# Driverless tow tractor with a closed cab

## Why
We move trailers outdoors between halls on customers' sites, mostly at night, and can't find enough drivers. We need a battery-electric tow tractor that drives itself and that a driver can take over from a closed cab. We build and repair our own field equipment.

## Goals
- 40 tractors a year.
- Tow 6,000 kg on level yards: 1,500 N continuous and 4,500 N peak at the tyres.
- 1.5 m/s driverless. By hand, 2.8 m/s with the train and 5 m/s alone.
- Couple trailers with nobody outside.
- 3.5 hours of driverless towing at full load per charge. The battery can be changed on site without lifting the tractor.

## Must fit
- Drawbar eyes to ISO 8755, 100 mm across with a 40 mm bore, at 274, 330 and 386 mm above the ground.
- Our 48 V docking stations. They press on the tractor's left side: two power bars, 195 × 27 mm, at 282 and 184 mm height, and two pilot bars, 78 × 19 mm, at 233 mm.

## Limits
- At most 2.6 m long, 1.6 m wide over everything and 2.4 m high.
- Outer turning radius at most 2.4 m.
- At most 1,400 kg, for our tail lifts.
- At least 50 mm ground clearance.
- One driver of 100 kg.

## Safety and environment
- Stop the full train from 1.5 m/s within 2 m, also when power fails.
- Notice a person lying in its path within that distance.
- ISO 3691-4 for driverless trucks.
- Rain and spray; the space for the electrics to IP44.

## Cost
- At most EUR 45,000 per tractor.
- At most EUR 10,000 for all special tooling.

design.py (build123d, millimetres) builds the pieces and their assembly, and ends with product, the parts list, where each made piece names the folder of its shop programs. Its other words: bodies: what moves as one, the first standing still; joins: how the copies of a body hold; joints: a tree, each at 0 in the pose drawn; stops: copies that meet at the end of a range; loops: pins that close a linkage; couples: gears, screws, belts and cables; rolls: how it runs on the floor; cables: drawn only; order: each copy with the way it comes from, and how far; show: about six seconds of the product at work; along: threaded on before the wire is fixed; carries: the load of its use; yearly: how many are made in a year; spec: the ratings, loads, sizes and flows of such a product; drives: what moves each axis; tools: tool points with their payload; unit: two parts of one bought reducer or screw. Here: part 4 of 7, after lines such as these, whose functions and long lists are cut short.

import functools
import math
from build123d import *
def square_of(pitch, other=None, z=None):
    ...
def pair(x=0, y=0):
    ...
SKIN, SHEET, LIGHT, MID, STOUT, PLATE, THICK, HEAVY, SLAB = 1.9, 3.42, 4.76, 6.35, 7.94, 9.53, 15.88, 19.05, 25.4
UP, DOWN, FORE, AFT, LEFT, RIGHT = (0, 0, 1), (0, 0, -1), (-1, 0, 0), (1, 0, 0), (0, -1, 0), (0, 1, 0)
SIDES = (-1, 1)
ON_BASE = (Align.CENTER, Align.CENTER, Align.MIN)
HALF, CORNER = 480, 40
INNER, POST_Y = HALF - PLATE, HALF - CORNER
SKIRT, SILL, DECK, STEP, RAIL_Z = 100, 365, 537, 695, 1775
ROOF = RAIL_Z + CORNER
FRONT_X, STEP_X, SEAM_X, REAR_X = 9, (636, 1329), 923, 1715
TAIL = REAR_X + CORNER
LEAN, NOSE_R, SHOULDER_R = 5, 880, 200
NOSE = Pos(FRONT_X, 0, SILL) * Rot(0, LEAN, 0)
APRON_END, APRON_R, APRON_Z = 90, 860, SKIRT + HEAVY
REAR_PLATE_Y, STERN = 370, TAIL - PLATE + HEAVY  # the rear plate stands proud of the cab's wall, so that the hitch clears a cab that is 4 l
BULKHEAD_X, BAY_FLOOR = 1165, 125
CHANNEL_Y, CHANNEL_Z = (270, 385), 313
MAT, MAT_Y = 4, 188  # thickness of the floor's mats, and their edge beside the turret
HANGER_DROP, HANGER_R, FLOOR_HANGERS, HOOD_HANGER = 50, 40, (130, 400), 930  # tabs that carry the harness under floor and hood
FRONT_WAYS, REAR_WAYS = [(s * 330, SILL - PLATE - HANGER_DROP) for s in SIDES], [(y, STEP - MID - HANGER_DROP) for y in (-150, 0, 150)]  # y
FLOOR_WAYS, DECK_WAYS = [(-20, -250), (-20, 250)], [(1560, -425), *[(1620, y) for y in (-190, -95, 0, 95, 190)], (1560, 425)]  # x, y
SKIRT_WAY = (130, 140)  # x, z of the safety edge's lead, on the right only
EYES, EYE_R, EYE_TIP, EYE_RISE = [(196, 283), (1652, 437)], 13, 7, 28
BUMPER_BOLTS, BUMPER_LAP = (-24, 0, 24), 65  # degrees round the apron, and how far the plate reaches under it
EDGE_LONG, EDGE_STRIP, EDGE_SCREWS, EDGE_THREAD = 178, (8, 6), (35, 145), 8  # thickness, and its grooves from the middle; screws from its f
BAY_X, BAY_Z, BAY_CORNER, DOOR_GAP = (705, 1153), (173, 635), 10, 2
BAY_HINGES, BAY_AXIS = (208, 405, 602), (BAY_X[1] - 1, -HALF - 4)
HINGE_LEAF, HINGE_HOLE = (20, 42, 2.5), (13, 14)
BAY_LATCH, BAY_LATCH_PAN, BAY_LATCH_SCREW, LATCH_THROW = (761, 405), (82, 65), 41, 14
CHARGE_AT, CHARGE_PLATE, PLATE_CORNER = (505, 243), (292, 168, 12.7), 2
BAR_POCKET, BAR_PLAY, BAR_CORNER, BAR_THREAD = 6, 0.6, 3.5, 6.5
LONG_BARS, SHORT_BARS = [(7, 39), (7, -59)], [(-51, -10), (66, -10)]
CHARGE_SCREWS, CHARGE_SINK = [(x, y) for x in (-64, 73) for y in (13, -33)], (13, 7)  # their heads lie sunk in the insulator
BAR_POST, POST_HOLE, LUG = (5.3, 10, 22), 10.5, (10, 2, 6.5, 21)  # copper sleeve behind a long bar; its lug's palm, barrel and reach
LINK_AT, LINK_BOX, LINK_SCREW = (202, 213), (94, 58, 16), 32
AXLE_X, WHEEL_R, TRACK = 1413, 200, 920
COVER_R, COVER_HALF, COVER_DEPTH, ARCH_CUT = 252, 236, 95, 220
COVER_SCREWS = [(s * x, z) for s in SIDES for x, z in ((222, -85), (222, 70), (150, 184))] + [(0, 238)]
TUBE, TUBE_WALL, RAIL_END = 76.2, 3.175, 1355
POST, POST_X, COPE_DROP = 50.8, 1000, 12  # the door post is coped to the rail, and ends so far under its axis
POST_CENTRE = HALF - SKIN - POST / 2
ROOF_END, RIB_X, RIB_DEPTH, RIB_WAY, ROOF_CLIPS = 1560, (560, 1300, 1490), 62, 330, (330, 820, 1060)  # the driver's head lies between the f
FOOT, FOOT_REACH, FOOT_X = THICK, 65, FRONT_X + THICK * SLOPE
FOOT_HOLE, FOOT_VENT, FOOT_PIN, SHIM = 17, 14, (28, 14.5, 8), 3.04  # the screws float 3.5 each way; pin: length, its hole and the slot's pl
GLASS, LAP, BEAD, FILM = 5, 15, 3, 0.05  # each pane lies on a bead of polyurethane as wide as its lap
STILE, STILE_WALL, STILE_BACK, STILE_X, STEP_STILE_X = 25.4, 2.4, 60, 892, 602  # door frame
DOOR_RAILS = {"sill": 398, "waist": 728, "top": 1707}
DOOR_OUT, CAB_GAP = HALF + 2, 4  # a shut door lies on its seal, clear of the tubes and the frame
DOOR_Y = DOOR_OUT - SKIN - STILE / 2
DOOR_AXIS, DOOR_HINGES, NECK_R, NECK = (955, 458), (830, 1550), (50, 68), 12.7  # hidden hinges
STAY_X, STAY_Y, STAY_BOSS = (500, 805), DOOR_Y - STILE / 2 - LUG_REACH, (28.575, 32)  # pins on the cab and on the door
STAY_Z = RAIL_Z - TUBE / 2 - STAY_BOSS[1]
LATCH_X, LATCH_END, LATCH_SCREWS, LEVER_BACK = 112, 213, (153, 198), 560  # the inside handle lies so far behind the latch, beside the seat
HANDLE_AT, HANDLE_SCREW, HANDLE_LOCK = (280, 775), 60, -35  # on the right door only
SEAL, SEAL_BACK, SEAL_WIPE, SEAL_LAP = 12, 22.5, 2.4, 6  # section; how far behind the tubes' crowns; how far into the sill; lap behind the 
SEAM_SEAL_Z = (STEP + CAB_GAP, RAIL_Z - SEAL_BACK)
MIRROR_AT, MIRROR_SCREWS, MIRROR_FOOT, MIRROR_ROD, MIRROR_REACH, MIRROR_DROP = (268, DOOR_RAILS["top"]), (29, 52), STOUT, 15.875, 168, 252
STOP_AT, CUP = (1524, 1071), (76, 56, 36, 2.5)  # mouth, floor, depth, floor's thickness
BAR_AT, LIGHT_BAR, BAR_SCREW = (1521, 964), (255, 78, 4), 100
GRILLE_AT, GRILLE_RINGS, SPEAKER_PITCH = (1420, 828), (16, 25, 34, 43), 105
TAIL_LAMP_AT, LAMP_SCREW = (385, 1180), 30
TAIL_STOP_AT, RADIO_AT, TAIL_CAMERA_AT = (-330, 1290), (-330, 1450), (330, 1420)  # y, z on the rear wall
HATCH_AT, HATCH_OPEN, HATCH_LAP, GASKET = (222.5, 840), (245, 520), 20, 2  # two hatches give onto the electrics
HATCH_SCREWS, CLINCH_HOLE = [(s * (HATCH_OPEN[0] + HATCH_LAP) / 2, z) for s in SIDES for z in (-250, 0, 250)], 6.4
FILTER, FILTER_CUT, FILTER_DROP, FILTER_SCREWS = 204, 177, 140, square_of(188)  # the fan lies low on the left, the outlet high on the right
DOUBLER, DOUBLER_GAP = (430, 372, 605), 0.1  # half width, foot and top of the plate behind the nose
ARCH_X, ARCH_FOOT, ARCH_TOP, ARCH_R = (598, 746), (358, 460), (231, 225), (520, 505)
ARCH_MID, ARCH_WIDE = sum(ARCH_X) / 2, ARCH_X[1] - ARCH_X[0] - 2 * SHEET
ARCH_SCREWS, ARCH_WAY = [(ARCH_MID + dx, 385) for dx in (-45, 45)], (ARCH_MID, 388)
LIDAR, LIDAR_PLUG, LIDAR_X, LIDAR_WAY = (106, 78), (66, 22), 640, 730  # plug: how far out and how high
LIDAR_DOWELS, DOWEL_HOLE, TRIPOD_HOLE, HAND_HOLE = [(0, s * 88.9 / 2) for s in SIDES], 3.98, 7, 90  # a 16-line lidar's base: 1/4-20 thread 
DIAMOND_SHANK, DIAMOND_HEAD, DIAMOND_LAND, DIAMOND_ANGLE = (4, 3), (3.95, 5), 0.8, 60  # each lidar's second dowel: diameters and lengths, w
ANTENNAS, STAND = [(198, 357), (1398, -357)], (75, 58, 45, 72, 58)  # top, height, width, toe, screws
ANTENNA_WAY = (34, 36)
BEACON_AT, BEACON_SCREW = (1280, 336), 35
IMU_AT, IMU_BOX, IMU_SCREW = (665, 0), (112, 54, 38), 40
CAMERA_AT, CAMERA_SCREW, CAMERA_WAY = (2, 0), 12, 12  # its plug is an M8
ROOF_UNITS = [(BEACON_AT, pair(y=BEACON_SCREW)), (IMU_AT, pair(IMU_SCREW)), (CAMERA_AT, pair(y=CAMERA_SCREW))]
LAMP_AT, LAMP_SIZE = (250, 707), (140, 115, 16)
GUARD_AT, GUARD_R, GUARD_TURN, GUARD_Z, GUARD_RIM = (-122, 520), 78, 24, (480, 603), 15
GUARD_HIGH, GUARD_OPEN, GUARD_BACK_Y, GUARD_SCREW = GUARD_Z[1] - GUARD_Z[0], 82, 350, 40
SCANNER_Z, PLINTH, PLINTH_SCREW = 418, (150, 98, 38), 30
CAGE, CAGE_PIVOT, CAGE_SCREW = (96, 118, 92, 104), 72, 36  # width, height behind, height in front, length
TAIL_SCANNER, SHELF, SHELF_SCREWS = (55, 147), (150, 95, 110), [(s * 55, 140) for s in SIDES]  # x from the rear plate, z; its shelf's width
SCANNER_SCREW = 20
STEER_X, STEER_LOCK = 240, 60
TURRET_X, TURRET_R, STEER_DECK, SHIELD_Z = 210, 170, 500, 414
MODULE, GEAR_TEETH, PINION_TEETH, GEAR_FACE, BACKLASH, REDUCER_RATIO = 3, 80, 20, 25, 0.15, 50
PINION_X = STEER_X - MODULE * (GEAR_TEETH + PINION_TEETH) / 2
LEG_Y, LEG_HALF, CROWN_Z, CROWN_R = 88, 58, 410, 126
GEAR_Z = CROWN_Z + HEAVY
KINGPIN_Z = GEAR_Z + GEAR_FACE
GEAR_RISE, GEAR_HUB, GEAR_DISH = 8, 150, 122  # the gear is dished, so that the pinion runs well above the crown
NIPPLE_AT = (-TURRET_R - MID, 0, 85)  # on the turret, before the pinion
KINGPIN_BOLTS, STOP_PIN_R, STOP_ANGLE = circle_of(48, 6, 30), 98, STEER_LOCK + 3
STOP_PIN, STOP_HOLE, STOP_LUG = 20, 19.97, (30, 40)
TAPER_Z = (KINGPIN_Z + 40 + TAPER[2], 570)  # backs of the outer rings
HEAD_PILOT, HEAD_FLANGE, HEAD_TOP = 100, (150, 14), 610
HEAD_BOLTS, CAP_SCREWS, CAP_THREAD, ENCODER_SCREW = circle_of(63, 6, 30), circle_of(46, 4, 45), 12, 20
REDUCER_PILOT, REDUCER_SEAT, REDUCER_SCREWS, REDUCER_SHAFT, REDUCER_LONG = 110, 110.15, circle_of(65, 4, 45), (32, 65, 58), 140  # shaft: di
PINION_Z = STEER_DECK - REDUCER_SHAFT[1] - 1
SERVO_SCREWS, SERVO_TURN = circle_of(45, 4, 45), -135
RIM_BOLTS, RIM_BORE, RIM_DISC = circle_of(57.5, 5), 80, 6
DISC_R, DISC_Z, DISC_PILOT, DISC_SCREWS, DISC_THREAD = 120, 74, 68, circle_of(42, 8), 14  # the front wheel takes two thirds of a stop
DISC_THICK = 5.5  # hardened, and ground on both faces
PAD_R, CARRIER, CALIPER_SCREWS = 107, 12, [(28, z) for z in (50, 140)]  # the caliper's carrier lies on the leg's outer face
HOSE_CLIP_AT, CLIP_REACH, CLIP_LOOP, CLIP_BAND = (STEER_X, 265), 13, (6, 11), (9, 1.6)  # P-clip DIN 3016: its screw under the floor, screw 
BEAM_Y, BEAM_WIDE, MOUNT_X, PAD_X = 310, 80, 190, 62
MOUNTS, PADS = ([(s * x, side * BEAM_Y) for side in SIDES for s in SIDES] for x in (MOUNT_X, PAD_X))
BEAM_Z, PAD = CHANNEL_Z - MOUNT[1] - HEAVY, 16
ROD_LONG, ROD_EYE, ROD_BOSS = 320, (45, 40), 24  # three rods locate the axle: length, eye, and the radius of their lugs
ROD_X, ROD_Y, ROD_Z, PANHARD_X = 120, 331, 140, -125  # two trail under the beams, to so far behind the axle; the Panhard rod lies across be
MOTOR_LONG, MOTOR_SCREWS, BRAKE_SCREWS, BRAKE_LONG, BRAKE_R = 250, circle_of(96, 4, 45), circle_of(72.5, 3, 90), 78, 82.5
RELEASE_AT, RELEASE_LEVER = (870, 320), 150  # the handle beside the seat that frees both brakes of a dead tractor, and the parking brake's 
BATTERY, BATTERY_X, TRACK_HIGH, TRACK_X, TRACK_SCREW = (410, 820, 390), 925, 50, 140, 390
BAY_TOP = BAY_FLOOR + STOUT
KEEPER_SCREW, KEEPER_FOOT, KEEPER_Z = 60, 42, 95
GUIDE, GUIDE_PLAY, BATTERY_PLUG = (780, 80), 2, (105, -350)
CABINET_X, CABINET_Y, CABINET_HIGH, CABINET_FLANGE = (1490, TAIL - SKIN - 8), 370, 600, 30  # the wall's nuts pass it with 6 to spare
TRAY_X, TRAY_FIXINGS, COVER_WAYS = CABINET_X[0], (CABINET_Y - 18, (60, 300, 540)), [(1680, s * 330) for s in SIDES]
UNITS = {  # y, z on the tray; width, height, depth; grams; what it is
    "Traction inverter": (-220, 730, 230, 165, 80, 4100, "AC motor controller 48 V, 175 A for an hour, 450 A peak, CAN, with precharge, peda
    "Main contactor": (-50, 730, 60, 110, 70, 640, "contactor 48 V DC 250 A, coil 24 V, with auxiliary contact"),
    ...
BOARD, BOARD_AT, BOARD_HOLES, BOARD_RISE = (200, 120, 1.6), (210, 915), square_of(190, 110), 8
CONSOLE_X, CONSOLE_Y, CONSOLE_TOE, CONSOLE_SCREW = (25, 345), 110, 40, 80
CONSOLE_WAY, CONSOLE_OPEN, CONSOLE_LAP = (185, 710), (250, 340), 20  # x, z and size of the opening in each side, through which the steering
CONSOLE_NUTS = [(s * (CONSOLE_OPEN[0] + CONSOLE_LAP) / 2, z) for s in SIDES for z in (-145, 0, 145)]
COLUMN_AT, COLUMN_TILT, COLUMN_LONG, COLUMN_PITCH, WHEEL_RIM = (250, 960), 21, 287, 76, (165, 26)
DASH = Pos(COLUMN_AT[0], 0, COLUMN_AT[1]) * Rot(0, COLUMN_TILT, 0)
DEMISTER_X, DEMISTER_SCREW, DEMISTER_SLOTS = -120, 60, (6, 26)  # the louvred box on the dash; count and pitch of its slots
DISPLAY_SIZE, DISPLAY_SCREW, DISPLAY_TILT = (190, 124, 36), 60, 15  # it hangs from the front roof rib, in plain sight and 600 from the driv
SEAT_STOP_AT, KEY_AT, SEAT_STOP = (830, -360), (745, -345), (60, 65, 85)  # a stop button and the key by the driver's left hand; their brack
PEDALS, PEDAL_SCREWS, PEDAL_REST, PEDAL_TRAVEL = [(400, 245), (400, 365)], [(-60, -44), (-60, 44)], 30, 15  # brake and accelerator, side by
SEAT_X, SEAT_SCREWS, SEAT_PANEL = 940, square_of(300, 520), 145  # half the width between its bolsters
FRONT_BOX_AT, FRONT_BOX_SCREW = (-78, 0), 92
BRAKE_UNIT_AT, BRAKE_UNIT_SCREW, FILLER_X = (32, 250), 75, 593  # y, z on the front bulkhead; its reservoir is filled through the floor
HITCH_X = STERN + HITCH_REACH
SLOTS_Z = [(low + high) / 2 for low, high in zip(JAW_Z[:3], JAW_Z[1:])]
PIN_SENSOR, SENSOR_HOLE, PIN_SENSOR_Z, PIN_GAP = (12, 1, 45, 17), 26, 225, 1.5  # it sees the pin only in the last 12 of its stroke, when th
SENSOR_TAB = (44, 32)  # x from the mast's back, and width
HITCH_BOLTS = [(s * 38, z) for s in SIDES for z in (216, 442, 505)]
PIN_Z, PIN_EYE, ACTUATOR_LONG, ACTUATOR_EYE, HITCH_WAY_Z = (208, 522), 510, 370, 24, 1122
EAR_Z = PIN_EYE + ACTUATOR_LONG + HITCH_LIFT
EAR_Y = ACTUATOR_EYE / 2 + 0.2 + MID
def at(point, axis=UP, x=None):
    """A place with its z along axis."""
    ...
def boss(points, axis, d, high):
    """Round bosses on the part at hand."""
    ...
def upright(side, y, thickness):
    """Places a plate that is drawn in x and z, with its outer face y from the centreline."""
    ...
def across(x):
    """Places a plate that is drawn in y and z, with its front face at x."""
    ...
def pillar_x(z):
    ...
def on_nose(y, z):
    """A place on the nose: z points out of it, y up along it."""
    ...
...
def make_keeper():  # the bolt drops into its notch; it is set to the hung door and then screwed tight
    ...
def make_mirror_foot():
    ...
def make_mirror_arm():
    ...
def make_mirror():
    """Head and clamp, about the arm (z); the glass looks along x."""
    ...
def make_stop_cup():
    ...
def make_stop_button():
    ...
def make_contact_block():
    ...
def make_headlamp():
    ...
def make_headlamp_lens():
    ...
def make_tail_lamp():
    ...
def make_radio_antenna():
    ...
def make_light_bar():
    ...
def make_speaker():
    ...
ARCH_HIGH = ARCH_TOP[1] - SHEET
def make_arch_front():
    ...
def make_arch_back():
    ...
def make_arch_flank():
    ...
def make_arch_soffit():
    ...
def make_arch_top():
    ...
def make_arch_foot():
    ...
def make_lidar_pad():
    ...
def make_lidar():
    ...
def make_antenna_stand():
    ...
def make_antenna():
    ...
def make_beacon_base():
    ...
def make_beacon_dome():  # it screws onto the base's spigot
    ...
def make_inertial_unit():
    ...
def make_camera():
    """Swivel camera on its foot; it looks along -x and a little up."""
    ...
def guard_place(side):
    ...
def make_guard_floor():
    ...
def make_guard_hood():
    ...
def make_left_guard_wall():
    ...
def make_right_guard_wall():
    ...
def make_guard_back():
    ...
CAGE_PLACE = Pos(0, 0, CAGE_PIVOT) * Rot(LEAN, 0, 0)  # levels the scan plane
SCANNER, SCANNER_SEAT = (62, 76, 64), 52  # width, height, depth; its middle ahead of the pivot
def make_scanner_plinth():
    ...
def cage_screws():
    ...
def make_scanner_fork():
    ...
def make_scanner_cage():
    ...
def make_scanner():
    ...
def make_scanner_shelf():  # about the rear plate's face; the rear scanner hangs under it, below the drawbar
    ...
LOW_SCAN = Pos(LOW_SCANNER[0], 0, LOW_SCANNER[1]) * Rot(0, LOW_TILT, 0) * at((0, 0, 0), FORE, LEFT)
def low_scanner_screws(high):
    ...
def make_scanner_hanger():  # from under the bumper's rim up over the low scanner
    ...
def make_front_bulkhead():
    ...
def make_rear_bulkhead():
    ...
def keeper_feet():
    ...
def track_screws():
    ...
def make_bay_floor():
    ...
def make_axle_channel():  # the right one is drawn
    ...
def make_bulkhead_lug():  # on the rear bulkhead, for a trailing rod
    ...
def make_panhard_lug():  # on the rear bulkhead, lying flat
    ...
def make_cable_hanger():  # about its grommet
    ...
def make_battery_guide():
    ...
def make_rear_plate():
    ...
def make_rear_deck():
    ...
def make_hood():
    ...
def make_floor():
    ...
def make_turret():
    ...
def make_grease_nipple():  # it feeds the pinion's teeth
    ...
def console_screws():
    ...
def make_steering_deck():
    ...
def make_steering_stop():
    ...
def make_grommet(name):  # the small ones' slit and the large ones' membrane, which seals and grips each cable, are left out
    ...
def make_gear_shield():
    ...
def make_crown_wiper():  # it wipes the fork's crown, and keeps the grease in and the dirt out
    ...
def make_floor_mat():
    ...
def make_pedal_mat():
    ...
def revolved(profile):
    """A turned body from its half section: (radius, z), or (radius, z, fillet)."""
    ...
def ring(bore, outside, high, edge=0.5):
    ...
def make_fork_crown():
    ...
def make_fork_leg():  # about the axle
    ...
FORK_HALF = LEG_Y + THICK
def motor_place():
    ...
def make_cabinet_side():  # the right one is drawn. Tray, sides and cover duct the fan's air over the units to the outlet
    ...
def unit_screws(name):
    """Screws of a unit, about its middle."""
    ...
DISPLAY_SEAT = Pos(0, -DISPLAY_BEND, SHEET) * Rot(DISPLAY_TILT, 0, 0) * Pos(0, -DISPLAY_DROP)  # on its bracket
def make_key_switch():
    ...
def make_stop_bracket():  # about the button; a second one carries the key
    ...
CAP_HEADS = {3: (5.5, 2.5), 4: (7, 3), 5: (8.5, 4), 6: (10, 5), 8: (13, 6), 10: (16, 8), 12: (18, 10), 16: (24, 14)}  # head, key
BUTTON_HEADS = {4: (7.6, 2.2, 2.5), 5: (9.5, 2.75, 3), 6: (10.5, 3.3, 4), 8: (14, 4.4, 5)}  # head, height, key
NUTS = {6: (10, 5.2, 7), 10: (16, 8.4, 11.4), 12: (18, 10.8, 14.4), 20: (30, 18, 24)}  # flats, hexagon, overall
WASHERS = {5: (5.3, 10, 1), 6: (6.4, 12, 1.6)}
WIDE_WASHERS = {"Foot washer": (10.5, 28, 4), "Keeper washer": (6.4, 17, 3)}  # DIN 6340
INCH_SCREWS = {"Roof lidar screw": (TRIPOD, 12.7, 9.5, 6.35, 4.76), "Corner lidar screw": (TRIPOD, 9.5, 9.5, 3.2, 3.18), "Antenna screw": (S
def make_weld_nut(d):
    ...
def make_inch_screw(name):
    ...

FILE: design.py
def make_diamond_pin():  # its lands look along x, square to the line to the round dowel: it sets the lidar's heading and leaves the dowels' distance free
    (d, shank), (head, high) = DIAMOND_SHANK, DIAMOND_HEAD
    top, lead, slope = shank + high, 0.1 * d, math.tan(math.radians(DIAMOND_ANGLE / 2))
    tip = (math.sqrt(head ** 2 - DIAMOND_LAND ** 2) + DIAMOND_LAND / slope) / 2
    with BuildPart() as pin:
        add(revolved([(0, 0), (d / 2 - lead, 0), (d / 2, lead), (d / 2, shank), (head / 2, shank), (head / 2, top - lead), (head / 2 - lead, top), (0, top)]))
        with BuildSketch(Plane.XY.offset(shank)):
            Circle(d)
            Polygon((tip, 0), (0, tip * slope), (-tip, 0), (0, -tip * slope), align=None, mode=Mode.SUBTRACT)
        extrude(amount=high, mode=Mode.SUBTRACT)
    return pin.part


@functools.cache
def make_standard(name):
    if name == "Diamond pin":
        return make_diamond_pin()
    if name in INCH_SCREWS:
        return make_inch_screw(name)
    if name in WIDE_WASHERS:
        return ring(*WIDE_WASHERS[name], 0.1)
    kind, size = name.rsplit(" ", 1)
    d, length = ([float(v) for v in size.lstrip("M").split("x")] + [0])[:2]
    with BuildPart() as part:
        key = top = 0
        if kind == "Lock nut":
            with BuildSketch():
                RegularPolygon(NUTS[d][0] / 2, 6, major_radius=False)
            extrude(amount=NUTS[d][1])
            Cylinder(NUTS[d][0] * 0.47, NUTS[d][2], align=ON_BASE)
            Cylinder(d / 2, NUTS[d][2], align=ON_BASE, mode=Mode.SUBTRACT)
        elif kind == "Washer":
            add(ring(*WASHERS[d], 0.1))
        elif kind == "Clinch nut":
            add(revolved([(d / 2, -0.9), (CLINCH_HOLE / 2, -0.9), (CLINCH_HOLE / 2, 0), (4.35, 0), (4.35, 2), (d / 2, 2)]))
        elif kind in ("Stop pin", "Dowel pin"):
            add(revolved([(0, 0), (0.4 * d, 0), (d / 2, 0.1 * d), (d / 2, length - 0.1 * d), (0.4 * d, length), (0, length)]))
        else:
            boss([(0, 0, 0)], DOWN, d, length)
            if kind == "Cap screw":
                (head, key), top = CAP_HEADS[d], d
                Cylinder(head / 2, d, align=ON_BASE)
            elif kind in ("Wheel bolt", "Hex screw"):
                with BuildSketch():
                    RegularPolygon(0.75 * d, 6, major_radius=False)
                extrude(amount=0.625 * d)
            else:
                head, top, key = BUTTON_HEADS.get(d, (8, 3.5, 2.5))
                add(revolved([(0, 0), (head / 2, 0), (head / 2, 0.15 * top), (0.44 * head, 0.5 * top), (0.32 * head, 0.85 * top), (0.2 * head + 0.6, top), (0, top)]))
        if key:
            with BuildSketch(Plane.XY.offset(top)):
                RegularPolygon(key / 2, 6, major_radius=False)
            extrude(amount=-0.5 * d, mode=Mode.SUBTRACT)
    return part.part


# ================================================================ places
AXLE = Pos(AXLE_X, 0, WHEEL_R)
SHAFTS = {s: AXLE * at((0, 0, 0), (0, s, 0), AFT) for s in SIDES}
MOTOR = AXLE * motor_place()
FRONT = at((STEER_X, 0, WHEEL_R), RIGHT, AFT)
WHEELS = [FRONT, *[SHAFTS[s] * Pos(0, 0, TRACK / 2) for s in SIDES]]
REDUCER = Pos(PINION_X, 0, STEER_DECK)
SERVO = REDUCER * Pos(0, 0, REDUCER_LONG) * Rot(0, 0, SERVO_TURN)
PINION = Pos(PINION_X, 0, PINION_Z) * Rot(0, 0, 180 / PINION_TEETH)
TAPERS = [at((STEER_X, 0, z), way) for z, way in zip(TAPER_Z, (DOWN, UP))]
COVERS = [on_wall(s, AXLE_X, WHEEL_R) for s in SIDES]
CHARGE, LINK, FLUSH = on_wall(-1, *CHARGE_AT), on_wall(-1, *LINK_AT), on_wall(-1, *BAY_LATCH)
BAY_PINS = [on_wall(-1, BAY_AXIS[0], z, -BAY_AXIS[1]) for z in BAY_HINGES]
POSTS = [CHARGE * at((*p, CHARGE_PLATE[2] - BAR_POCKET), DOWN, AFT) for p in LONG_BARS]
LUGS = [place * Pos(0, 0, BAR_POST[2]) for place in POSTS]
RAIL_FACES = [at((0, s * (DOOR_Y - STILE / 2), DOOR_RAILS["waist"]), (0, -s, 0), AFT) for s in SIDES]
LATCHES = [place * Pos(0, 0, MID) for place in RAIL_FACES]
LEVERS = [place * Pos(LEVER_BACK, 0) for place in LATCHES]
KEEPER_PADS = [NOSE * at((TUBE / 2, s * POST_Y, DOOR_RAILS["waist"] - SILL + 6), AFT, (0, s, 0)) for s in SIDES]
HANDLE = at((HANDLE_AT[0], DOOR_OUT, HANDLE_AT[1]), RIGHT, AFT)
DOOR_PINS = [Pos(DOOR_AXIS[0], s * DOOR_AXIS[1], z) for s in SIDES for z in DOOR_HINGES]
STAY_PINS = [at((x, s * STAY_Y, STAY_Z), DOWN) for s in SIDES for x in STAY_X]
STAYS = [Pos(STAY_X[0], s * STAY_Y, STAY_Z - 8) for s in SIDES]
HATCHES = [at((TAIL, s * HATCH_AT[0], HATCH_AT[1]), AFT, (0, -s, 0)) for s in SIDES]
AIRWAYS = [place * Pos(0, -FILTER_DROP, GASKET + SKIN) for place in HATCHES]
RADIO, TAIL_CAMERA = across(TAIL) * Pos(*RADIO_AT), across(TAIL) * Location(TAIL_CAMERA_AT, TAIL_CAMERA_TURN)
TAIL_SCAN = across(STERN + TAIL_SCANNER[0]) * Pos(0, TAIL_SCANNER[1])
EYE_SENSORS, PIN_HOME = [at((STERN + MID, 0, z), FORE) for z in SLOTS_Z], at((STERN + SENSOR_TAB[0], 0, PIN_SENSOR_Z), FORE)
LIDARS = [Pos(LIDAR_X, 0, ROOF + ARCH_TOP[1] + SHEET), guard_place(-1) * Pos(0, 0, SHEET) * Rot(0, 0, 180)]
RODS = [*[at((AXLE_X + ROD_X - ROD_LONG, s * ROD_Y, ROD_Z), (0, s, 0), AFT) for s in SIDES], at((AXLE_X + PANHARD_X, BEAM_Y, BEAM_Z - ROD_EYE[1] / 2), UP, LEFT)]
HANGERS = [*[across(x) * Pos(*p) for p in FRONT_WAYS for x in FLOOR_HANGERS], *[across(HOOD_HANGER) * Pos(*p) for p in REAR_WAYS]]
STOPS = [*[on_wall(s, *STOP_AT, HALF - SKIN - CUP[2]) for s in SIDES], Pos(*SEAT_STOP_AT, STEP + SEAT_STOP[2]), across(TAIL) * Pos(*TAIL_STOP_AT)]
MODE_SWITCH = Pos(*KEY_AT, STEP + SEAT_STOP[2])
CONSOLE_COVERS = [on_wall(s, *CONSOLE_WAY, CONSOLE_Y + SKIN) for s in SIDES]
DISPLAY_HOOK = at((RIB_X[0] + SHEET, *ROOF_BOX_AT), AFT, RIGHT)
DISPLAY = DISPLAY_HOOK * DISPLAY_SEAT
TAIL_LAMPS = [at((TAIL, s * TAIL_LAMP_AT[0], TAIL_LAMP_AT[1]), AFT, RIGHT) for s in SIDES]
HEADLAMPS = [on_nose(s * LAMP_AT[0], LAMP_AT[1]) for s in SIDES]
GUARD_BACKS = [on_nose(s * GUARD_BACK_Y, sum(GUARD_Z) / 2) for s in SIDES]
SCAN = on_nose(0, SCANNER_Z)
ON_ROOF = Pos(0, 0, ROOF)
FRONT_BOX, ROOF_BOX = at((*FRONT_BOX_AT, SILL), UP, RIGHT), at((RIB_X[1] + SHEET, *ROOF_BOX_AT), AFT, RIGHT)
BRAKE_UNIT = at((STEP_X[0], *BRAKE_UNIT_AT), FORE, LEFT)
HOSE_CLIPS = [at((*HOSE_CLIP_AT, SILL - PLATE), DOWN, AFT), LOW_SCAN * at((-SCANNER_SCREW, SCANNER[1] / 2 + SHEET, 0), RIGHT, FORE)]  # of the front brake hose, and of the low scanner's lead
FEET = [at((FOOT_X, s * POST_Y, SILL), UP, (0, -s, 0)) for s in SIDES] + [at((REAR_X, s * POST_Y, DECK), UP, FORE) for s in SIDES]
POST_FEET = [at((POST_X, s * POST_CENTRE, STEP + SHIM), UP, (0, -s, 0)) for s in SIDES]
GROMMETS = {  # the piece that each sits in, and its place
    "Plate grommet": [*[("Front bulkhead-1", at((STEP_X[0], *p), AFT)) for p in FRONT_WAYS], *[("Rear bulkhead-1", at((BULKHEAD_X, *p), AFT)) for p in REAR_WAYS],
                      *[("Floor-1", Pos(*p, SILL - PLATE)) for p in FLOOR_WAYS], *[("Rear deck-1", Pos(*p, DECK - PLATE)) for p in DECK_WAYS],
                      *[(f"Cable hanger-{k + 1}", place) for k, place in enumerate(HANGERS)]],
    "Rib grommet": [*[(f"Roof rib-{k + 1}", at((x, RIB_WAY, ROOF_BOX_AT[1]), AFT)) for k, x in enumerate(RIB_X)], *[("Cabinet cover-1", Pos(*p, DECK + CABINET_HIGH)) for p in COVER_WAYS]],
    "Sheet grommet": [("Arch top-1", Pos(LIDAR_WAY, 0, ROOF + ARCH_HIGH)), ("Scanner fork-1", SCAN * Pos(0, 0, PLINTH[2]))],
    "Skin grommet": [*[("Roof-1", Pos(*p, ROOF - SKIN) * Pos(*ANTENNA_WAY)) for p in ANTENNAS], ("Rear wall-1", at((TAIL - SKIN, 0, HITCH_WAY_Z), AFT)), ("Nose-1", SCAN * Pos(0, 0, -SKIN))],
    "Long grommet": [("Roof-1", Pos(*ARCH_WAY, ROOF - SKIN)), ("Guard back-1", GUARD_BACKS[0] * Pos(0, 0, -SKIN))],
    "Skirt grommet": [("Right side plate-1", on_wall(1, *SKIRT_WAY, INNER))],
    "Shelf grommet": [("Scanner shelf-1", at((STERN, 0, TAIL_SCANNER[1]), AFT))],
    "Floor plug": [("Floor-1", Pos(FILLER_X, 0, SILL - PLATE))],
}


def on_tray(y, z):
    return at((TRAY_X, y, z), AFT, RIGHT)


def turned_over(thickness):
    return Pos(0, 0, thickness) * Rot(180, 0, 0)


def door_rail(name, side):
    z = DOOR_RAILS[name]
    return at((door_stile_x(z) + STILE_RUN, side * DOOR_Y, z), AFT, DOWN)


def above(place, points, z):
    """Screws that go down into a place, their heads on z."""
    return [place * Pos(*p, z) for p in points]


def behind(place, points, z):
    """Screws that come up from behind a place, their heads z under it."""
    return [place * at((*p, -z), DOWN) for p in points]


def each(lists):
    return [item for items in lists for item in items]


HERE, STEER = Location(), Pos(STEER_X, 0, 0)
BEAMS, SEAT = Pos(AXLE_X, 0, BEAM_Z), Pos(SEAT_X, 0, STEP)
NOSE_WALL = SKIN + DOUBLER_GAP + SHEET
FOOT_WASHER, KEEPER_WASHER = (washer[2] for washer in WIDE_WASHERS.values())
CHARGE_SEAT = CHARGE_PLATE[2] - CHARGE_SINK[1]
WELD_NUTS = {  # the piece that each is welded to, and its place
    5: [(f"Roof rib-{k + 1}", place) for k, unit in enumerate((DISPLAY_HOOK, ROOF_BOX)) for place in behind(unit, pair(ROOF_BOX_SCREW), SHEET)],
    6: [*[(f"Cabinet side-{k + 1}", at((TRAY_X + SHEET, s * TRAY_FIXINGS[0], DECK + z), AFT)) for k, s in enumerate(SIDES) for z in TRAY_FIXINGS[1]],
        *[("Console back-1", place) for place in behind(DASH, square_of(COLUMN_PITCH), SHEET)]],
    8: [("Hood-1", place) for place in behind(SEAT, SEAT_SCREWS, MID)],
    16: [("Hood-1", at((*RELEASE_AT, STEP - MID), DOWN))],
}
FASTENERS = {  # what they hold: the standard part and its places. Machine screws in tapped holes and weld nuts take medium thread locker
    "bumper": ("Cap screw M12x35", behind(HERE, bumper_bolts(), -SKIRT)),
    "panhard rod": ("Cap screw M16x60", behind(RODS[2], [(0, 0), (ROD_LONG, 0)], ROD_EYE[1] / 2)),
    "trailing rods": ("Cap screw M16x60", each(behind(rod, [(0, 0)], ROD_EYE[1] / 2) + above(rod, [(ROD_LONG, 0)], ROD_EYE[1] / 2) for rod in RODS[:2])),
    "axle": ("Cap screw M12x30", behind(BEAMS, MOUNTS, 0)),
    "beams": ("Cap screw M12x30", behind(BEAMS, PADS, PAD)),
    "hitch": ("Cap screw M12x25", above(across(STERN), HITCH_BOLTS, MID)),
    "front wheel": ("Wheel bolt M12x20", behind(FRONT, RIM_BOLTS, RIM_DISC / 2)),
    "left wheel": ("Wheel bolt M12x20", above(WHEELS[1], RIM_BOLTS, RIM_DISC / 2)),
    "right wheel": ("Wheel bolt M12x20", above(WHEELS[2], RIM_BOLTS, RIM_DISC / 2)),
    "kingpin": ("Cap screw M10x55", above(STEER, KINGPIN_BOLTS, KINGPIN_Z + 14)),
    "head tube": ("Cap screw M10x25", above(STEER, HEAD_BOLTS, STEER_DECK + HEAD_FLANGE[1])),
    "pillars": ("Cap screw M10x30", each(behind(foot, [(FOOT_REACH, 0)], PLATE + FOOT_WASHER) for foot in FEET)),
    "posts": ("Cap screw M10x30", each(behind(foot, [(FOOT_REACH, 0)], SHIM + MID + FOOT_WASHER) for foot in POST_FEET)),
    "caliper": ("Cap screw M10x25", [at((STEER_X + x, FORK_HALF + CARRIER, WHEEL_R + z), RIGHT) for x, z in CALIPER_SCREWS]),
    "motor": ("Cap screw M8x25", above(MOTOR, MOTOR_SCREWS, 12)),
    "seat": ("Cap screw M8x20", above(SEAT, SEAT_SCREWS, 4)),
    "shelf": ("Cap screw M8x20", above(across(STERN), SHELF_SCREWS, MID)),
    "console": ("Cap screw M8x16", above(HERE, console_screws(), STEER_DECK + SHEET)),
    "battery": ("Cap screw M8x16", [at((BATTERY_X + s * KEEPER_SCREW, -BATTERY[1] / 2 - MID, BAY_TOP + KEEPER_Z), LEFT) for s in SIDES]),
    "brake unit": ("Cap screw M8x16", above(BRAKE_UNIT, pair(BRAKE_UNIT_SCREW), 6)),
    "near keeper": ("Cap screw M8x16", above(HERE, keeper_feet()[:2], BAY_TOP + MID)),
    "far keeper": ("Cap screw M8x16", above(HERE, keeper_feet()[2:], BAY_TOP + MID)),
    "tracks": ("Cap screw M8x12", above(HERE, track_screws(), BAY_TOP + 3)),
    "antennas": ("Antenna screw", behind(ON_ROOF, ANTENNAS, SHEET - STAND[1])),
    "parking brake": ("Cap screw M8x90", above(MOTOR, BRAKE_SCREWS, MOTOR_LONG + BRAKE_LONG)),
    "plinth": ("Cap screw M6x55", above(SCAN, pair(y=PLINTH_SCREW), PLINTH[2] + SHEET)),
    "actuator": ("Cap screw M10x50", [at((HITCH_X, -EAR_Y, EAR_Z), LEFT)]),
    "left keeper": ("Cap screw M6x25", above(KEEPER_PADS[0], strike_screws(), PLATE + THICK + KEEPER_WASHER)),
    "right keeper": ("Cap screw M6x25", above(KEEPER_PADS[1], strike_screws(), PLATE + THICK + KEEPER_WASHER)),
    "reducer": ("Cap screw M8x25", above(REDUCER, REDUCER_SCREWS, 12)),
    "tray": ("Cap screw M6x16", [at((TRAY_X - MID, s * TRAY_FIXINGS[0], DECK + z), FORE) for s in SIDES for z in TRAY_FIXINGS[1]]),
    "column": ("Cap screw M6x16", above(DASH, square_of(COLUMN_PITCH), 6)),
    "pedals": ("Cap screw M6x12", each(above(Pos(*p, SILL), PEDAL_SCREWS, 5) for p in PEDALS)),
    "roof lidar": ("Roof lidar screw", behind(ON_ROOF, [(LIDAR_X, 0)], -ARCH_HIGH)),
    "lugs": ("Cap screw M5x30", [place * Pos(0, 0, LUG[1] + WASHERS[5][2]) for place in LUGS]),
    "servo": ("Cap screw M5x20", above(SERVO, SERVO_SCREWS, 8)),
    "head cap": ("Cap screw M5x16", above(STEER, CAP_SCREWS, HEAD_TOP + 8)),
    "link": ("Cap screw M5x16", behind(LINK, pair(LINK_SCREW), PLATE)),
    "bars": ("Cap screw M5x12", behind(CHARGE, bar_studs(), 0)),
    "roof box": ("Cap screw M5x12", above(ROOF_BOX, pair(ROOF_BOX_SCREW), 4)),
    "units": ("Cap screw M5x10", each(above(on_tray(*UNITS[name][:2]), unit_screws(name), 4) for name in UNITS)),
    "front box": ("Cap screw M5x10", above(FRONT_BOX, pair(FRONT_BOX_SCREW), 4)),
    "demister": ("Cap screw M5x10", behind(DASH * Pos(DEMISTER_X, 0), pair(y=DEMISTER_SCREW), SHEET)),
    "display": ("Cap screw M5x10", behind(DISPLAY, pair(DISPLAY_SCREW), SHEET)),
    "display bracket": ("Cap screw M5x12", above(DISPLAY_HOOK, pair(ROOF_BOX_SCREW), SHEET)),
    "steering encoder": ("Cap screw M4x10", above(STEER, pair(ENCODER_SCREW), HEAD_TOP + 11)),
    "motor encoder": ("Cap screw M4x10", above(MOTOR, pair(32), MOTOR_LONG + BRAKE_LONG + 3)),
    "scanner": ("Cap screw M4x12", [SCAN * CAGE_PLACE * at((s * SCANNER_SCREW, SCANNER[1] / 2 + 6, SCANNER_SEAT), RIGHT) for s in SIDES]),
    "tail scanner": ("Cap screw M4x12", [TAIL_SCAN * at((s * SCANNER_SCREW, SCANNER[1] / 2 + MID, 0), RIGHT) for s in SIDES]),
    "low scanner": ("Cap screw M4x10", low_scanner_screws(SHEET)[1:]),
    "lead clip": ("Cap screw M4x12", above(HOSE_CLIPS[1], [(0, 0)], CLIP_BAND[1])),  # the low scanner's other screw
    "hose clip": ("Cap screw M4x10", above(HOSE_CLIPS[0], [(0, 0)], CLIP_BAND[1])),
    "board": ("Cap screw M3x16", above(on_tray(*BOARD_AT), BOARD_HOLES, BOARD_RISE + BOARD[2])),
    "left mirror": ("Button screw M6x45", [on_wall(-1, MIRROR_AT[0] + x, MIRROR_AT[1], DOOR_OUT + MIRROR_FOOT) for x in MIRROR_SCREWS]),
    "right mirror": ("Button screw M6x45", [on_wall(1, MIRROR_AT[0] + x, MIRROR_AT[1], DOOR_OUT + MIRROR_FOOT) for x in MIRROR_SCREWS]),
    "charge plate": ("Button screw M6x16", above(CHARGE, CHARGE_SCREWS, CHARGE_SEAT + WASHERS[6][2])),
    "disc": ("Button screw M8x16", above(FRONT, DISC_SCREWS, DISC_Z + DISC_THICK)),
    "stands": ("Button screw M6x16", each(above(ON_ROOF * Pos(*p), pair(STAND[4]), SHEET) for p in ANTENNAS)),
    "scanner hanger": ("Button screw M6x16", behind(HERE, hanger_screws(), SHEET - SKIRT)),
    "left guard": ("Button screw M6x12", behind(GUARD_BACKS[0], pair(y=GUARD_SCREW), NOSE_WALL)),
    "right guard": ("Button screw M6x12", behind(GUARD_BACKS[1], pair(y=GUARD_SCREW), NOSE_WALL)),
    "corner lidar": ("Corner lidar screw", behind(guard_place(-1), [(0, 0)], 0)),
    "arch": ("Button screw M6x8", behind(ON_ROOF, [(x, s * y) for x, y in ARCH_SCREWS for s in SIDES], SKIN)),
    "filters": ("Button screw M5x12", each(above(place, FILTER_SCREWS, 5) for place in AIRWAYS)),
    "wheel covers": ("Button screw M5x10", each(above(place, COVER_SCREWS, COVER_DEPTH) for place in COVERS)),
    "lamps": ("Button screw M5x10", each(behind(place, pair(y=LAMP_SCREW), SKIN) for place in [*HEADLAMPS, *TAIL_LAMPS, RADIO])),
    "tail camera": ("Button screw M5x10", behind(TAIL_CAMERA, pair(y=CAMERA_SCREW), SKIN)),
    "hatches": ("Button screw M5x10", each(above(place, HATCH_SCREWS, GASKET + SKIN) for place in HATCHES)),
    "console covers": ("Button screw M5x10", each(above(place, CONSOLE_NUTS, SKIN) for place in CONSOLE_COVERS)),
    "roof units": ("Button screw M5x10", each(behind(ON_ROOF * Pos(*p), spots, SKIN) for p, spots in ROOF_UNITS)),
    "handle": ("Button screw M5x10", behind(HANDLE, pair(HANDLE_SCREW), SKIN)),
    "left latch": ("Button screw M5x10", above(LATCHES[0], [(x, 0) for x in LATCH_SCREWS], 5)),
    "right latch": ("Button screw M5x10", above(LATCHES[1], [(x, 0) for x in LATCH_SCREWS], 5)),
    "left lever": ("Button screw M5x10", above(LEVERS[0], [(x, 0) for x in LATCH_SCREWS], 5)),
    "right lever": ("Button screw M5x10", above(LEVERS[1], [(x, 0) for x in LATCH_SCREWS], 5)),
    "light bars": ("Button screw M5x8", each(behind(on_wall(s, *BAR_AT), pair(BAR_SCREW), SKIN) for s in SIDES)),
    "edge strips": ("Button screw M4x16", [Pos(0, 0, SKIRT) * place * Pos(0, 0, EDGE_STRIP[0]) for place in edge_screws()]),
    "bumper corners": ("Button screw M4x8", [Pos(0, 0, SKIRT) * place for place in corner_screws()]),
    "speakers": ("Button screw M4x8", each(above(on_wall(s, *GRILLE_AT), square_of(SPEAKER_PITCH), 0) for s in SIDES)),
    "frame leaves": ("Button screw M4x8", [on_wall(-1, *p, HALF + HINGE_LEAF[2]) for p in hinge_screws(1)]),
    "door leaves": ("Button screw M4x8", [on_wall(-1, *p, HALF + HINGE_LEAF[2]) for p in hinge_screws(-1)]),
    "flush latch": ("Button screw M4x6", behind(FLUSH, pair(y=BAY_LATCH_SCREW), LIGHT + 2)),
    "cage": ("Tapping screw 4.2x13", [SCAN * at((s * (CAGE[0] / 2 + SHEET), p.Y, p.Z), (s, 0, 0)) for s in SIDES for p in cage_screws()]),
    "pinion": ("Hex screw M12x30", behind(PINION, [(0, 0)], MID)),
    "wall nuts": ("Clinch nut M5", each(behind(place, HATCH_SCREWS, SKIN) for place in HATCHES)),
    "left hatch nuts": ("Clinch nut M5", behind(AIRWAYS[0], FILTER_SCREWS, SKIN)),
    "right hatch nuts": ("Clinch nut M5", behind(AIRWAYS[1], FILTER_SCREWS, SKIN)),
    "left console nuts": ("Clinch nut M5", behind(CONSOLE_COVERS[0], CONSOLE_NUTS, SKIN)),
    "right console nuts": ("Clinch nut M5", behind(CONSOLE_COVERS[1], CONSOLE_NUTS, SKIN)),
    "left mirror nuts": ("Lock nut M6", above(RAIL_FACES[0] * Pos(0, DOOR_RAILS["waist"] - MIRROR_AT[1]), [(MIRROR_AT[0] + x, 0) for x in MIRROR_SCREWS], 0)),
    "right mirror nuts": ("Lock nut M6", above(RAIL_FACES[1] * Pos(0, MIRROR_AT[1] - DOOR_RAILS["waist"]), [(MIRROR_AT[0] + x, 0) for x in MIRROR_SCREWS], 0)),
    "stand nuts": ("Lock nut M6", each(behind(ON_ROOF * Pos(*p), pair(STAND[4]), SKIN) for p in ANTENNAS)),
    "plinth nuts": ("Lock nut M6", behind(SCAN, pair(y=PLINTH_SCREW), NOSE_WALL)),
    "actuator nut": ("Lock nut M10", [at((HITCH_X, EAR_Y, EAR_Z), RIGHT)]),
    "mount nuts": ("Lock nut M12", above(Pos(AXLE_X, 0, CHANNEL_Z), MOUNTS, PLATE)),
    "axle nut": ("Lock nut M20", [FRONT * Pos(0, 0, FORK_HALF + PLATE)]),
    "lug washers": ("Washer M5", [place * Pos(0, 0, LUG[1]) for place in LUGS]),
    "charge washers": ("Washer M6", above(CHARGE, CHARGE_SCREWS, CHARGE_SEAT)),
    "pillar washers": ("Foot washer", each(behind(foot, [(FOOT_REACH, 0)], PLATE) for foot in FEET)),
    "post washers": ("Foot washer", each(behind(foot, [(FOOT_REACH, 0)], SHIM + MID) for foot in POST_FEET)),
    "keeper washers": ("Keeper washer", each(above(pad, strike_screws(), PLATE + THICK) for pad in KEEPER_PADS)),
    "roof dowel": ("Dowel pin 4x8", above(LIDARS[0], LIDAR_DOWELS[:1], -SHEET)),
    "corner dowel": ("Dowel pin 4x8", above(LIDARS[1], LIDAR_DOWELS[:1], -SHEET)),
    "roof diamond": ("Diamond pin", above(LIDARS[0], LIDAR_DOWELS[1:], -SHEET)),
    "corner diamond": ("Diamond pin", above(LIDARS[1], LIDAR_DOWELS[1:], -SHEET)),
    "gear pin": ("Stop pin 20x45", [Pos(STEER_X + STOP_PIN_R, 0, GEAR_Z + GEAR_RISE)]),
}


def standard(name):
    """All copies of a standard part."""
    return [place * make_standard(name) for kind, places in FASTENERS.values() if kind == name for place in places]


def placed(part, places):
    return [place * part for place in places]


def grommets(name):
    return placed(make_grommet(name), [place for _, place in GROMMETS[name]])


def weld_nuts(d):
    return placed(make_weld_nut(d), [place for _, place in WELD_NUTS[d]])


if __name__ == "__main__":
    assembly = Compound(children=[
        HERE * make_left_side_plate(),  # Left side plate-1
        HERE * make_right_side_plate(),  # Right side plate-1
        Pos(0, 0, APRON_Z) * make_apron(),  # Apron-1
        across(STEP_X[0]) * make_front_bulkhead(),  # Front bulkhead-1
        across(BULKHEAD_X) * make_rear_bulkhead(),  # Rear bulkhead-1

        Pos(0, 0, BAY_FLOOR) * make_bay_floor(),  # Bay floor-1
        *placed(make_axle_channel(), [turned_over(CHANNEL_Z + DECK - PLATE), HERE]),  # Axle channel
        across(STERN - HEAVY) * make_rear_plate(),  # Rear plate-1
        Pos(0, 0, DECK - PLATE) * make_rear_deck(),  # Rear deck-1
        HERE * make_hood(),  # Hood-1
        Pos(0, 0, SILL - PLATE) * make_floor(),  # Floor-1
        Pos(TURRET_X, 0, SILL) * make_turret(),  # Turret-1
        Pos(0, 0, STEER_DECK - THICK) * make_steering_deck(),  # Steering deck-1
        *placed(make_steering_stop(), [STEER * Rot(0, 0, s * STOP_ANGLE) * Pos(STOP_PIN_R, s * (STOP_PIN + STOP_LUG[1]) / 2, STEER_DECK - THICK - HEAVY) for s in SIDES]),  # Steering stop
        *placed(make_battery_guide(), [across(BATTERY_X + s * (BATTERY[0] / 2 + GUIDE_PLAY + MID / 2) - MID / 2) * Pos(0, BAY_TOP) for s in SIDES]),  # Battery guide
        *placed(make_bumper_lug(), [Pos(*p, APRON_Z) * Rot(0, 0, a) for p, a in zip(bumper_bolts(), BUMPER_BOLTS)]),  # Bumper lug
        *placed(make_cabinet_side(), [turned_over(DECK + CABINET_HIGH), Pos(0, 0, DECK)]),  # Cabinet side
        *placed(make_cover_band(), COVERS),  # Cover band
        *placed(make_cover_rim(), [place * Pos(0, 0, COVER_DEPTH - SHEET - MID) for place in COVERS]),  # Cover rim
        *placed(make_cover_face(), [place * Pos(0, 0, COVER_DEPTH - SHEET) for place in COVERS]),  # Cover face
        on_wall(-1, BAY_X[0] + 65, BAY_Z[1] - 7, HALF - LIGHT - MID) * make_door_stop(),  # Door stop-1
        Pos(TURRET_X, 0, SHIELD_Z) * make_gear_shield(),  # Gear shield-1
        Pos(STEER_X, 0, SHIELD_Z - MAT) * make_crown_wiper(),  # Crown wiper-1
        Pos(TURRET_X, 0, SILL) * at(NIPPLE_AT, FORE) * make_grease_nipple(),  # Grease nipple-1
        *placed(make_cable_hanger(), HANGERS),  # Cable hanger
        *placed(make_bulkhead_lug(), [upright(s, ROD_Y + ROD_EYE[1] / 2 + HEAVY, HEAVY) * Pos(AXLE_X + ROD_X - ROD_LONG, ROD_Z) for s in SIDES]),  # Bulkhead lug
        BEAMS * Pos(PANHARD_X, BEAM_Y - ROD_LONG) * make_panhard_lug(),  # Panhard lug-1
        *placed(make_stop_bracket(), [STOPS[2], MODE_SWITCH]),  # Stop bracket
        turned_over(SILL + MAT) * make_floor_mat(),  # Floor mat-1
        Pos(0, 0, SILL) * make_pedal_mat(),  # Pedal mat-1
        *grommets("Plate grommet"),  # Plate grommet
        *grommets("Rib grommet"),  # Rib grommet
        *grommets("Sheet grommet"),  # Sheet grommet
        *grommets("Skin grommet"),  # Skin grommet
        *grommets("Long grommet"),  # Long grommet
        *grommets("Skirt grommet"),  # Skirt grommet
        *grommets("Shelf grommet"),  # Shelf grommet
        *grommets("Floor plug"),  # Floor plug
        Pos(0, 0, SKIRT) * make_bumper(),  # Bumper-1
        Pos(*BUMPER_CENTRE, SKIRT - 1.5) * make_contact_strip(),  # Contact strip-1
        *placed(make_edge_strip(), [Pos(0, 0, SKIRT) * on_flank(s) for s in SIDES]),  # Edge strip
        upright(-1, HALF, LIGHT) * make_battery_door(),  # Battery door-1
        *placed(make_hinge_frame_leaf(), BAY_PINS),  # Hinge frame leaf
        *placed(make_hinge_door_leaf(), BAY_PINS),  # Hinge door leaf
        FLUSH * make_flush_latch(),  # Flush latch-1
        FLUSH * make_flush_latch_bolt(),  # Flush latch bolt-1
        CHARGE * make_charge_plate(),  # Charge plate-1
        *placed(make_long_bar(), above(CHARGE, LONG_BARS, CHARGE_PLATE[2] - BAR_POCKET)),  # Long bar
        *placed(make_short_bar(), above(CHARGE, SHORT_BARS, CHARGE_PLATE[2] - BAR_POCKET)),  # Short bar
        *placed(make_bar_post(), POSTS),  # Bar post
        *placed(make_cable_lug(), LUGS),  # Cable lug
        LINK * make_optical_link(),  # Optical link-1
        *placed(make_marker_lamp(), [on_wall(s, *EYES[1]) for s in SIDES]),  # Marker lamp

        HERE * make_roof(),  # Roof-1
        *placed(make_roof_rib(), [across(x) for x in RIB_X]),  # Roof rib
        *placed(make_roof_rail(), [at((pillar_x(RAIL_Z), s * POST_Y, RAIL_Z), AFT, DOWN) for s in SIDES]),  # Roof rail
        *placed(make_rear_pillar(), [Pos(RAIL_END, s * POST_Y, RAIL_Z) for s in SIDES]),  # Rear pillar
        *placed(make_front_pillar(), [Pos(FOOT_X, s * POST_Y, SILL + FOOT) * Rot(0, LEAN, 0) for s in SIDES]),  # Front pillar
        *placed(make_door_post(), [Pos(POST_X, s * POST_CENTRE, STEP + SHIM + FOOT) * Rot(0, 0, 90 - 90 * s) for s in SIDES]),  # Door post
        *placed(make_pillar_foot(), FEET),  # Pillar foot
        *placed(make_post_foot(), POST_FEET),  # Post foot
        *placed(make_post_shim(), [foot * Pos(0, 0, -SHIM) for foot in POST_FEET]),  # Post shim
        *placed(make_cab_pin(), [foot * Pos(0, 0, FOOT - FOOT_PIN[0]) for foot in FEET[::2]]),  # Cab pin
        *placed(make_roof_clip(), [Pos(x, RIB_WAY, ROOF - SKIN) for x in ROOF_CLIPS]),  # Roof clip
        HERE * make_nose(),  # Nose-1
        HERE * make_nose_doubler(),  # Nose doubler-1
        across(TAIL - SKIN) * make_rear_wall(),  # Rear wall-1
        *placed(make_hatch_gasket(), HATCHES),  # Hatch gasket
        *placed(make_hatch(), [place * Pos(0, 0, GASKET) for place in HATCHES]),  # Hatch
        AIRWAYS[0] * make_filter_fan(),  # Filter fan-1
        AIRWAYS[1] * make_outlet_filter(),  # Outlet filter-1
        *placed(make_quarter_panel(), [upright(s, HALF, SKIN) for s in SIDES]),  # Quarter panel
        *placed(make_stop_cup(), [on_wall(s, *STOP_AT, HALF - SKIN) for s in SIDES]),  # Stop cup
        *placed(make_hinge_lug(), [place * Pos(0, 0, -THICK) for place in DOOR_PINS] + [at((STAY_X[1], s * STAY_Y, STAY_Z), UP, (0, s, 0)) for s in SIDES]),  # Hinge lug
        *placed(make_stay_boss(), [Pos(STAY_X[0], s * STAY_Y, STAY_Z) for s in SIDES]),  # Stay boss
        *placed(make_stay_tube(), STAYS),  # Stay tube
        *placed(make_stay_rod(), STAYS),  # Stay rod
        *placed(make_seam_seal(), [Pos(SEAM_X, SKIN - HALF, 0) * turned_over(SEAM_SEAL_Z[1]), Pos(SEAM_X, HALF - SKIN, SEAM_SEAL_Z[0])]),  # Seam seal
        *placed(make_keeper_pad(), KEEPER_PADS),  # Keeper pad
        *placed(make_keeper(), [pad * Pos(0, 0, PLATE) for pad in KEEPER_PADS]),  # Keeper
        HERE * make_windscreen_bead(),  # Windscreen bead-1
        HERE * make_windscreen(),  # Windscreen-1
        *placed(make_quarter_bead(), [upright(s, HALF - SKIN, BEAD) for s in SIDES]),  # Quarter bead
        *placed(make_quarter_glass(), [upright(s, HALF - SKIN - BEAD, GLASS) for s in SIDES]),  # Quarter glass
        across(TAIL - SKIN - BEAD) * make_rear_bead(),  # Rear bead-1
        across(TAIL - SKIN - BEAD - GLASS) * make_rear_glass(),  # Rear glass-1
        upright(-1, DOOR_OUT, SKIN) * make_left_door_skin(),  # Left door skin-1
        upright(1, DOOR_OUT, SKIN) * make_right_door_skin(),  # Right door skin-1
        *placed(make_door_seal(), [upright(s, DOOR_OUT - SKIN, SEAL) for s in SIDES]),  # Door seal
        HANDLE * make_door_handle(),  # Door handle-1
        *placed(make_front_stile(), [Pos(door_stile_x(STILE_Z[0]), s * DOOR_Y, STILE_Z[0]) * Rot(0, LEAN, 0) for s in SIDES]),  # Front stile
        *placed(make_rear_stile(), [Pos(STILE_X, s * DOOR_Y, DOOR_RAILS["waist"] - STILE / 2) for s in SIDES]),  # Rear stile
        *placed(make_step_stile(), [Pos(STEP_STILE_X, s * DOOR_Y, STILE_Z[0]) for s in SIDES]),  # Step stile
        *placed(make_sill_rail(), [door_rail("sill", s) for s in SIDES]),  # Sill rail
        *placed(make_waist_rail(), [door_rail("waist", s) for s in SIDES]),  # Waist rail
        *placed(make_top_rail(), [door_rail("top", s) for s in SIDES]),  # Top rail
        *placed(make_rail_sleeve(), [on_wall(s, MIRROR_AT[0] + x, MIRROR_AT[1], DOOR_Y - STILE / 2) for s in SIDES for x in MIRROR_SCREWS]),  # Rail sleeve
        *placed(make_hinge_arm(), [place * (Pos(0, 0, 1) if place.position.Y < 0 else turned_over(1 + NECK)) for place in DOOR_PINS]),  # Hinge arm
        *placed(make_hinge_bush(), DOOR_PINS),  # Hinge bush
        *placed(make_hinge_pin(), DOOR_PINS + STAY_PINS),  # Hinge pin
        *placed(make_door_bead(), [upright(s, DOOR_OUT - SKIN, BEAD) for s in SIDES]),  # Door bead
        *placed(make_door_glass(), [upright(s, DOOR_OUT - SKIN - BEAD, GLASS) for s in SIDES]),  # Door glass
        *placed(make_latch_pad(), RAIL_FACES + [place * Pos(LEVER_BACK, 0) for place in RAIL_FACES]),  # Latch pad
        *placed(make_inside_handle(), LEVERS),  # Inside handle
        *placed(make_door_latch(), LATCHES),  # Door latch
        *placed(make_door_latch_bolt(), LATCHES),  # Door latch bolt
        *placed(make_mirror_foot(), [upright(s, DOOR_OUT + MIRROR_FOOT, MIRROR_FOOT) * Pos(*MIRROR_AT) for s in SIDES]),  # Mirror foot
        *placed(make_mirror_arm(), [at((MIRROR_AT[0], s * (DOOR_OUT + MIRROR_FOOT), MIRROR_AT[1]), UP, (0, s, 0)) for s in SIDES]),  # Mirror arm
        *placed(make_mirror(), [Pos(MIRROR_AT[0], s * (DOOR_OUT + MIRROR_REACH), MIRROR_AT[1] - MIRROR_DROP + 32) for s in SIDES]),  # Mirror
        *placed(make_stop_button(), STOPS),  # Stop button
        MODE_SWITCH * make_key_switch(),  # Key switch-1
        *placed(make_contact_block(), [place * Pos(0, 0, -wall) for place, wall in zip(STOPS, (CUP[3], CUP[3], SHEET, SKIN))]),  # Stop contacts
        MODE_SWITCH * Pos(0, 0, -SHEET) * make_contact_block(),  # Key contacts-1
        *placed(make_headlamp(), HEADLAMPS),  # Headlamp
        *placed(make_headlamp_lens(), HEADLAMPS),  # Headlamp lens
        *placed(make_tail_lamp(), TAIL_LAMPS),  # Tail lamp
        RADIO * make_radio_antenna(),  # Radio antenna-1
        *placed(make_light_bar(), [on_wall(s, *BAR_AT) for s in SIDES]),  # Light bar
        *placed(make_speaker(), [on_wall(s, *GRILLE_AT, HALF - SKIN) * Rot(180, 0, 0) for s in SIDES]),  # Speaker

        ON_ROOF * make_arch_front(),  # Arch front-1
        ON_ROOF * across(ARCH_X[1] - SHEET) * make_arch_back(),  # Arch back-1
        *placed(make_arch_flank(), [Pos(ARCH_MID, 0, ROOF) * Rot(0, 0, a) * across(0) for a in (180, 0)]),  # Arch flank
        ON_ROOF * across(ARCH_MID) * make_arch_soffit(),  # Arch soffit-1
        Pos(0, 0, ROOF + ARCH_HIGH) * make_arch_top(),  # Arch top-1
        *placed(make_arch_foot(), [Pos(ARCH_MID, 0, ROOF) * Rot(0, 0, a) for a in (180, 0)]),  # Arch foot
        Pos(LIDAR_X, 0, ROOF + ARCH_TOP[1]) * make_lidar_pad(),  # Lidar pad-1
        *placed(make_lidar(), LIDARS),  # Lidar
        *placed(make_antenna_stand(), above(ON_ROOF, ANTENNAS, 0)),  # Antenna stand
        *placed(make_antenna(), above(ON_ROOF, ANTENNAS, STAND[1])),  # Antenna
        Pos(*BEACON_AT, ROOF) * make_beacon_base(),  # Beacon base-1
        Pos(*BEACON_AT, ROOF) * make_beacon_dome(),  # Beacon dome-1
        Pos(*IMU_AT, ROOF) * make_inertial_unit(),  # Inertial unit-1
        *placed(make_camera(), [Pos(*CAMERA_AT, ROOF), TAIL_CAMERA]),  # Camera
        *placed(make_guard_floor(), [guard_place(-1), guard_place(1) * turned_over(SHEET)]),  # Guard floor
        *placed(make_guard_hood(), [guard_place(-1) * Pos(0, 0, GUARD_HIGH - SHEET), guard_place(1) * turned_over(GUARD_HIGH)]),  # Guard hood
        guard_place(-1) * make_left_guard_wall(),  # Left guard wall-1
        guard_place(1) * make_right_guard_wall(),  # Right guard wall-1
        *placed(make_guard_back(), GUARD_BACKS),  # Guard back
        SCAN * make_scanner_plinth(),  # Scanner plinth-1
        SCAN * make_scanner_fork(),  # Scanner fork-1
        SCAN * CAGE_PLACE * make_scanner_cage(),  # Scanner cage-1
        *placed(make_scanner(), [SCAN * CAGE_PLACE * Pos(0, 0, SCANNER_SEAT), TAIL_SCAN, LOW_SCAN]),  # Scanner
        Pos(STERN, 0, 0) * make_scanner_shelf(),  # Scanner shelf-1
        HERE * make_scanner_hanger(),  # Scanner hanger-1

        Pos(STEER_X, 0, CROWN_Z) * make_fork_crown(),  # Fork crown-1
        *placed(make_fork_leg(), [upright(s, FORK_HALF, THICK) * Pos(STEER_X, WHEEL_R) for s in SIDES]),  # Fork leg
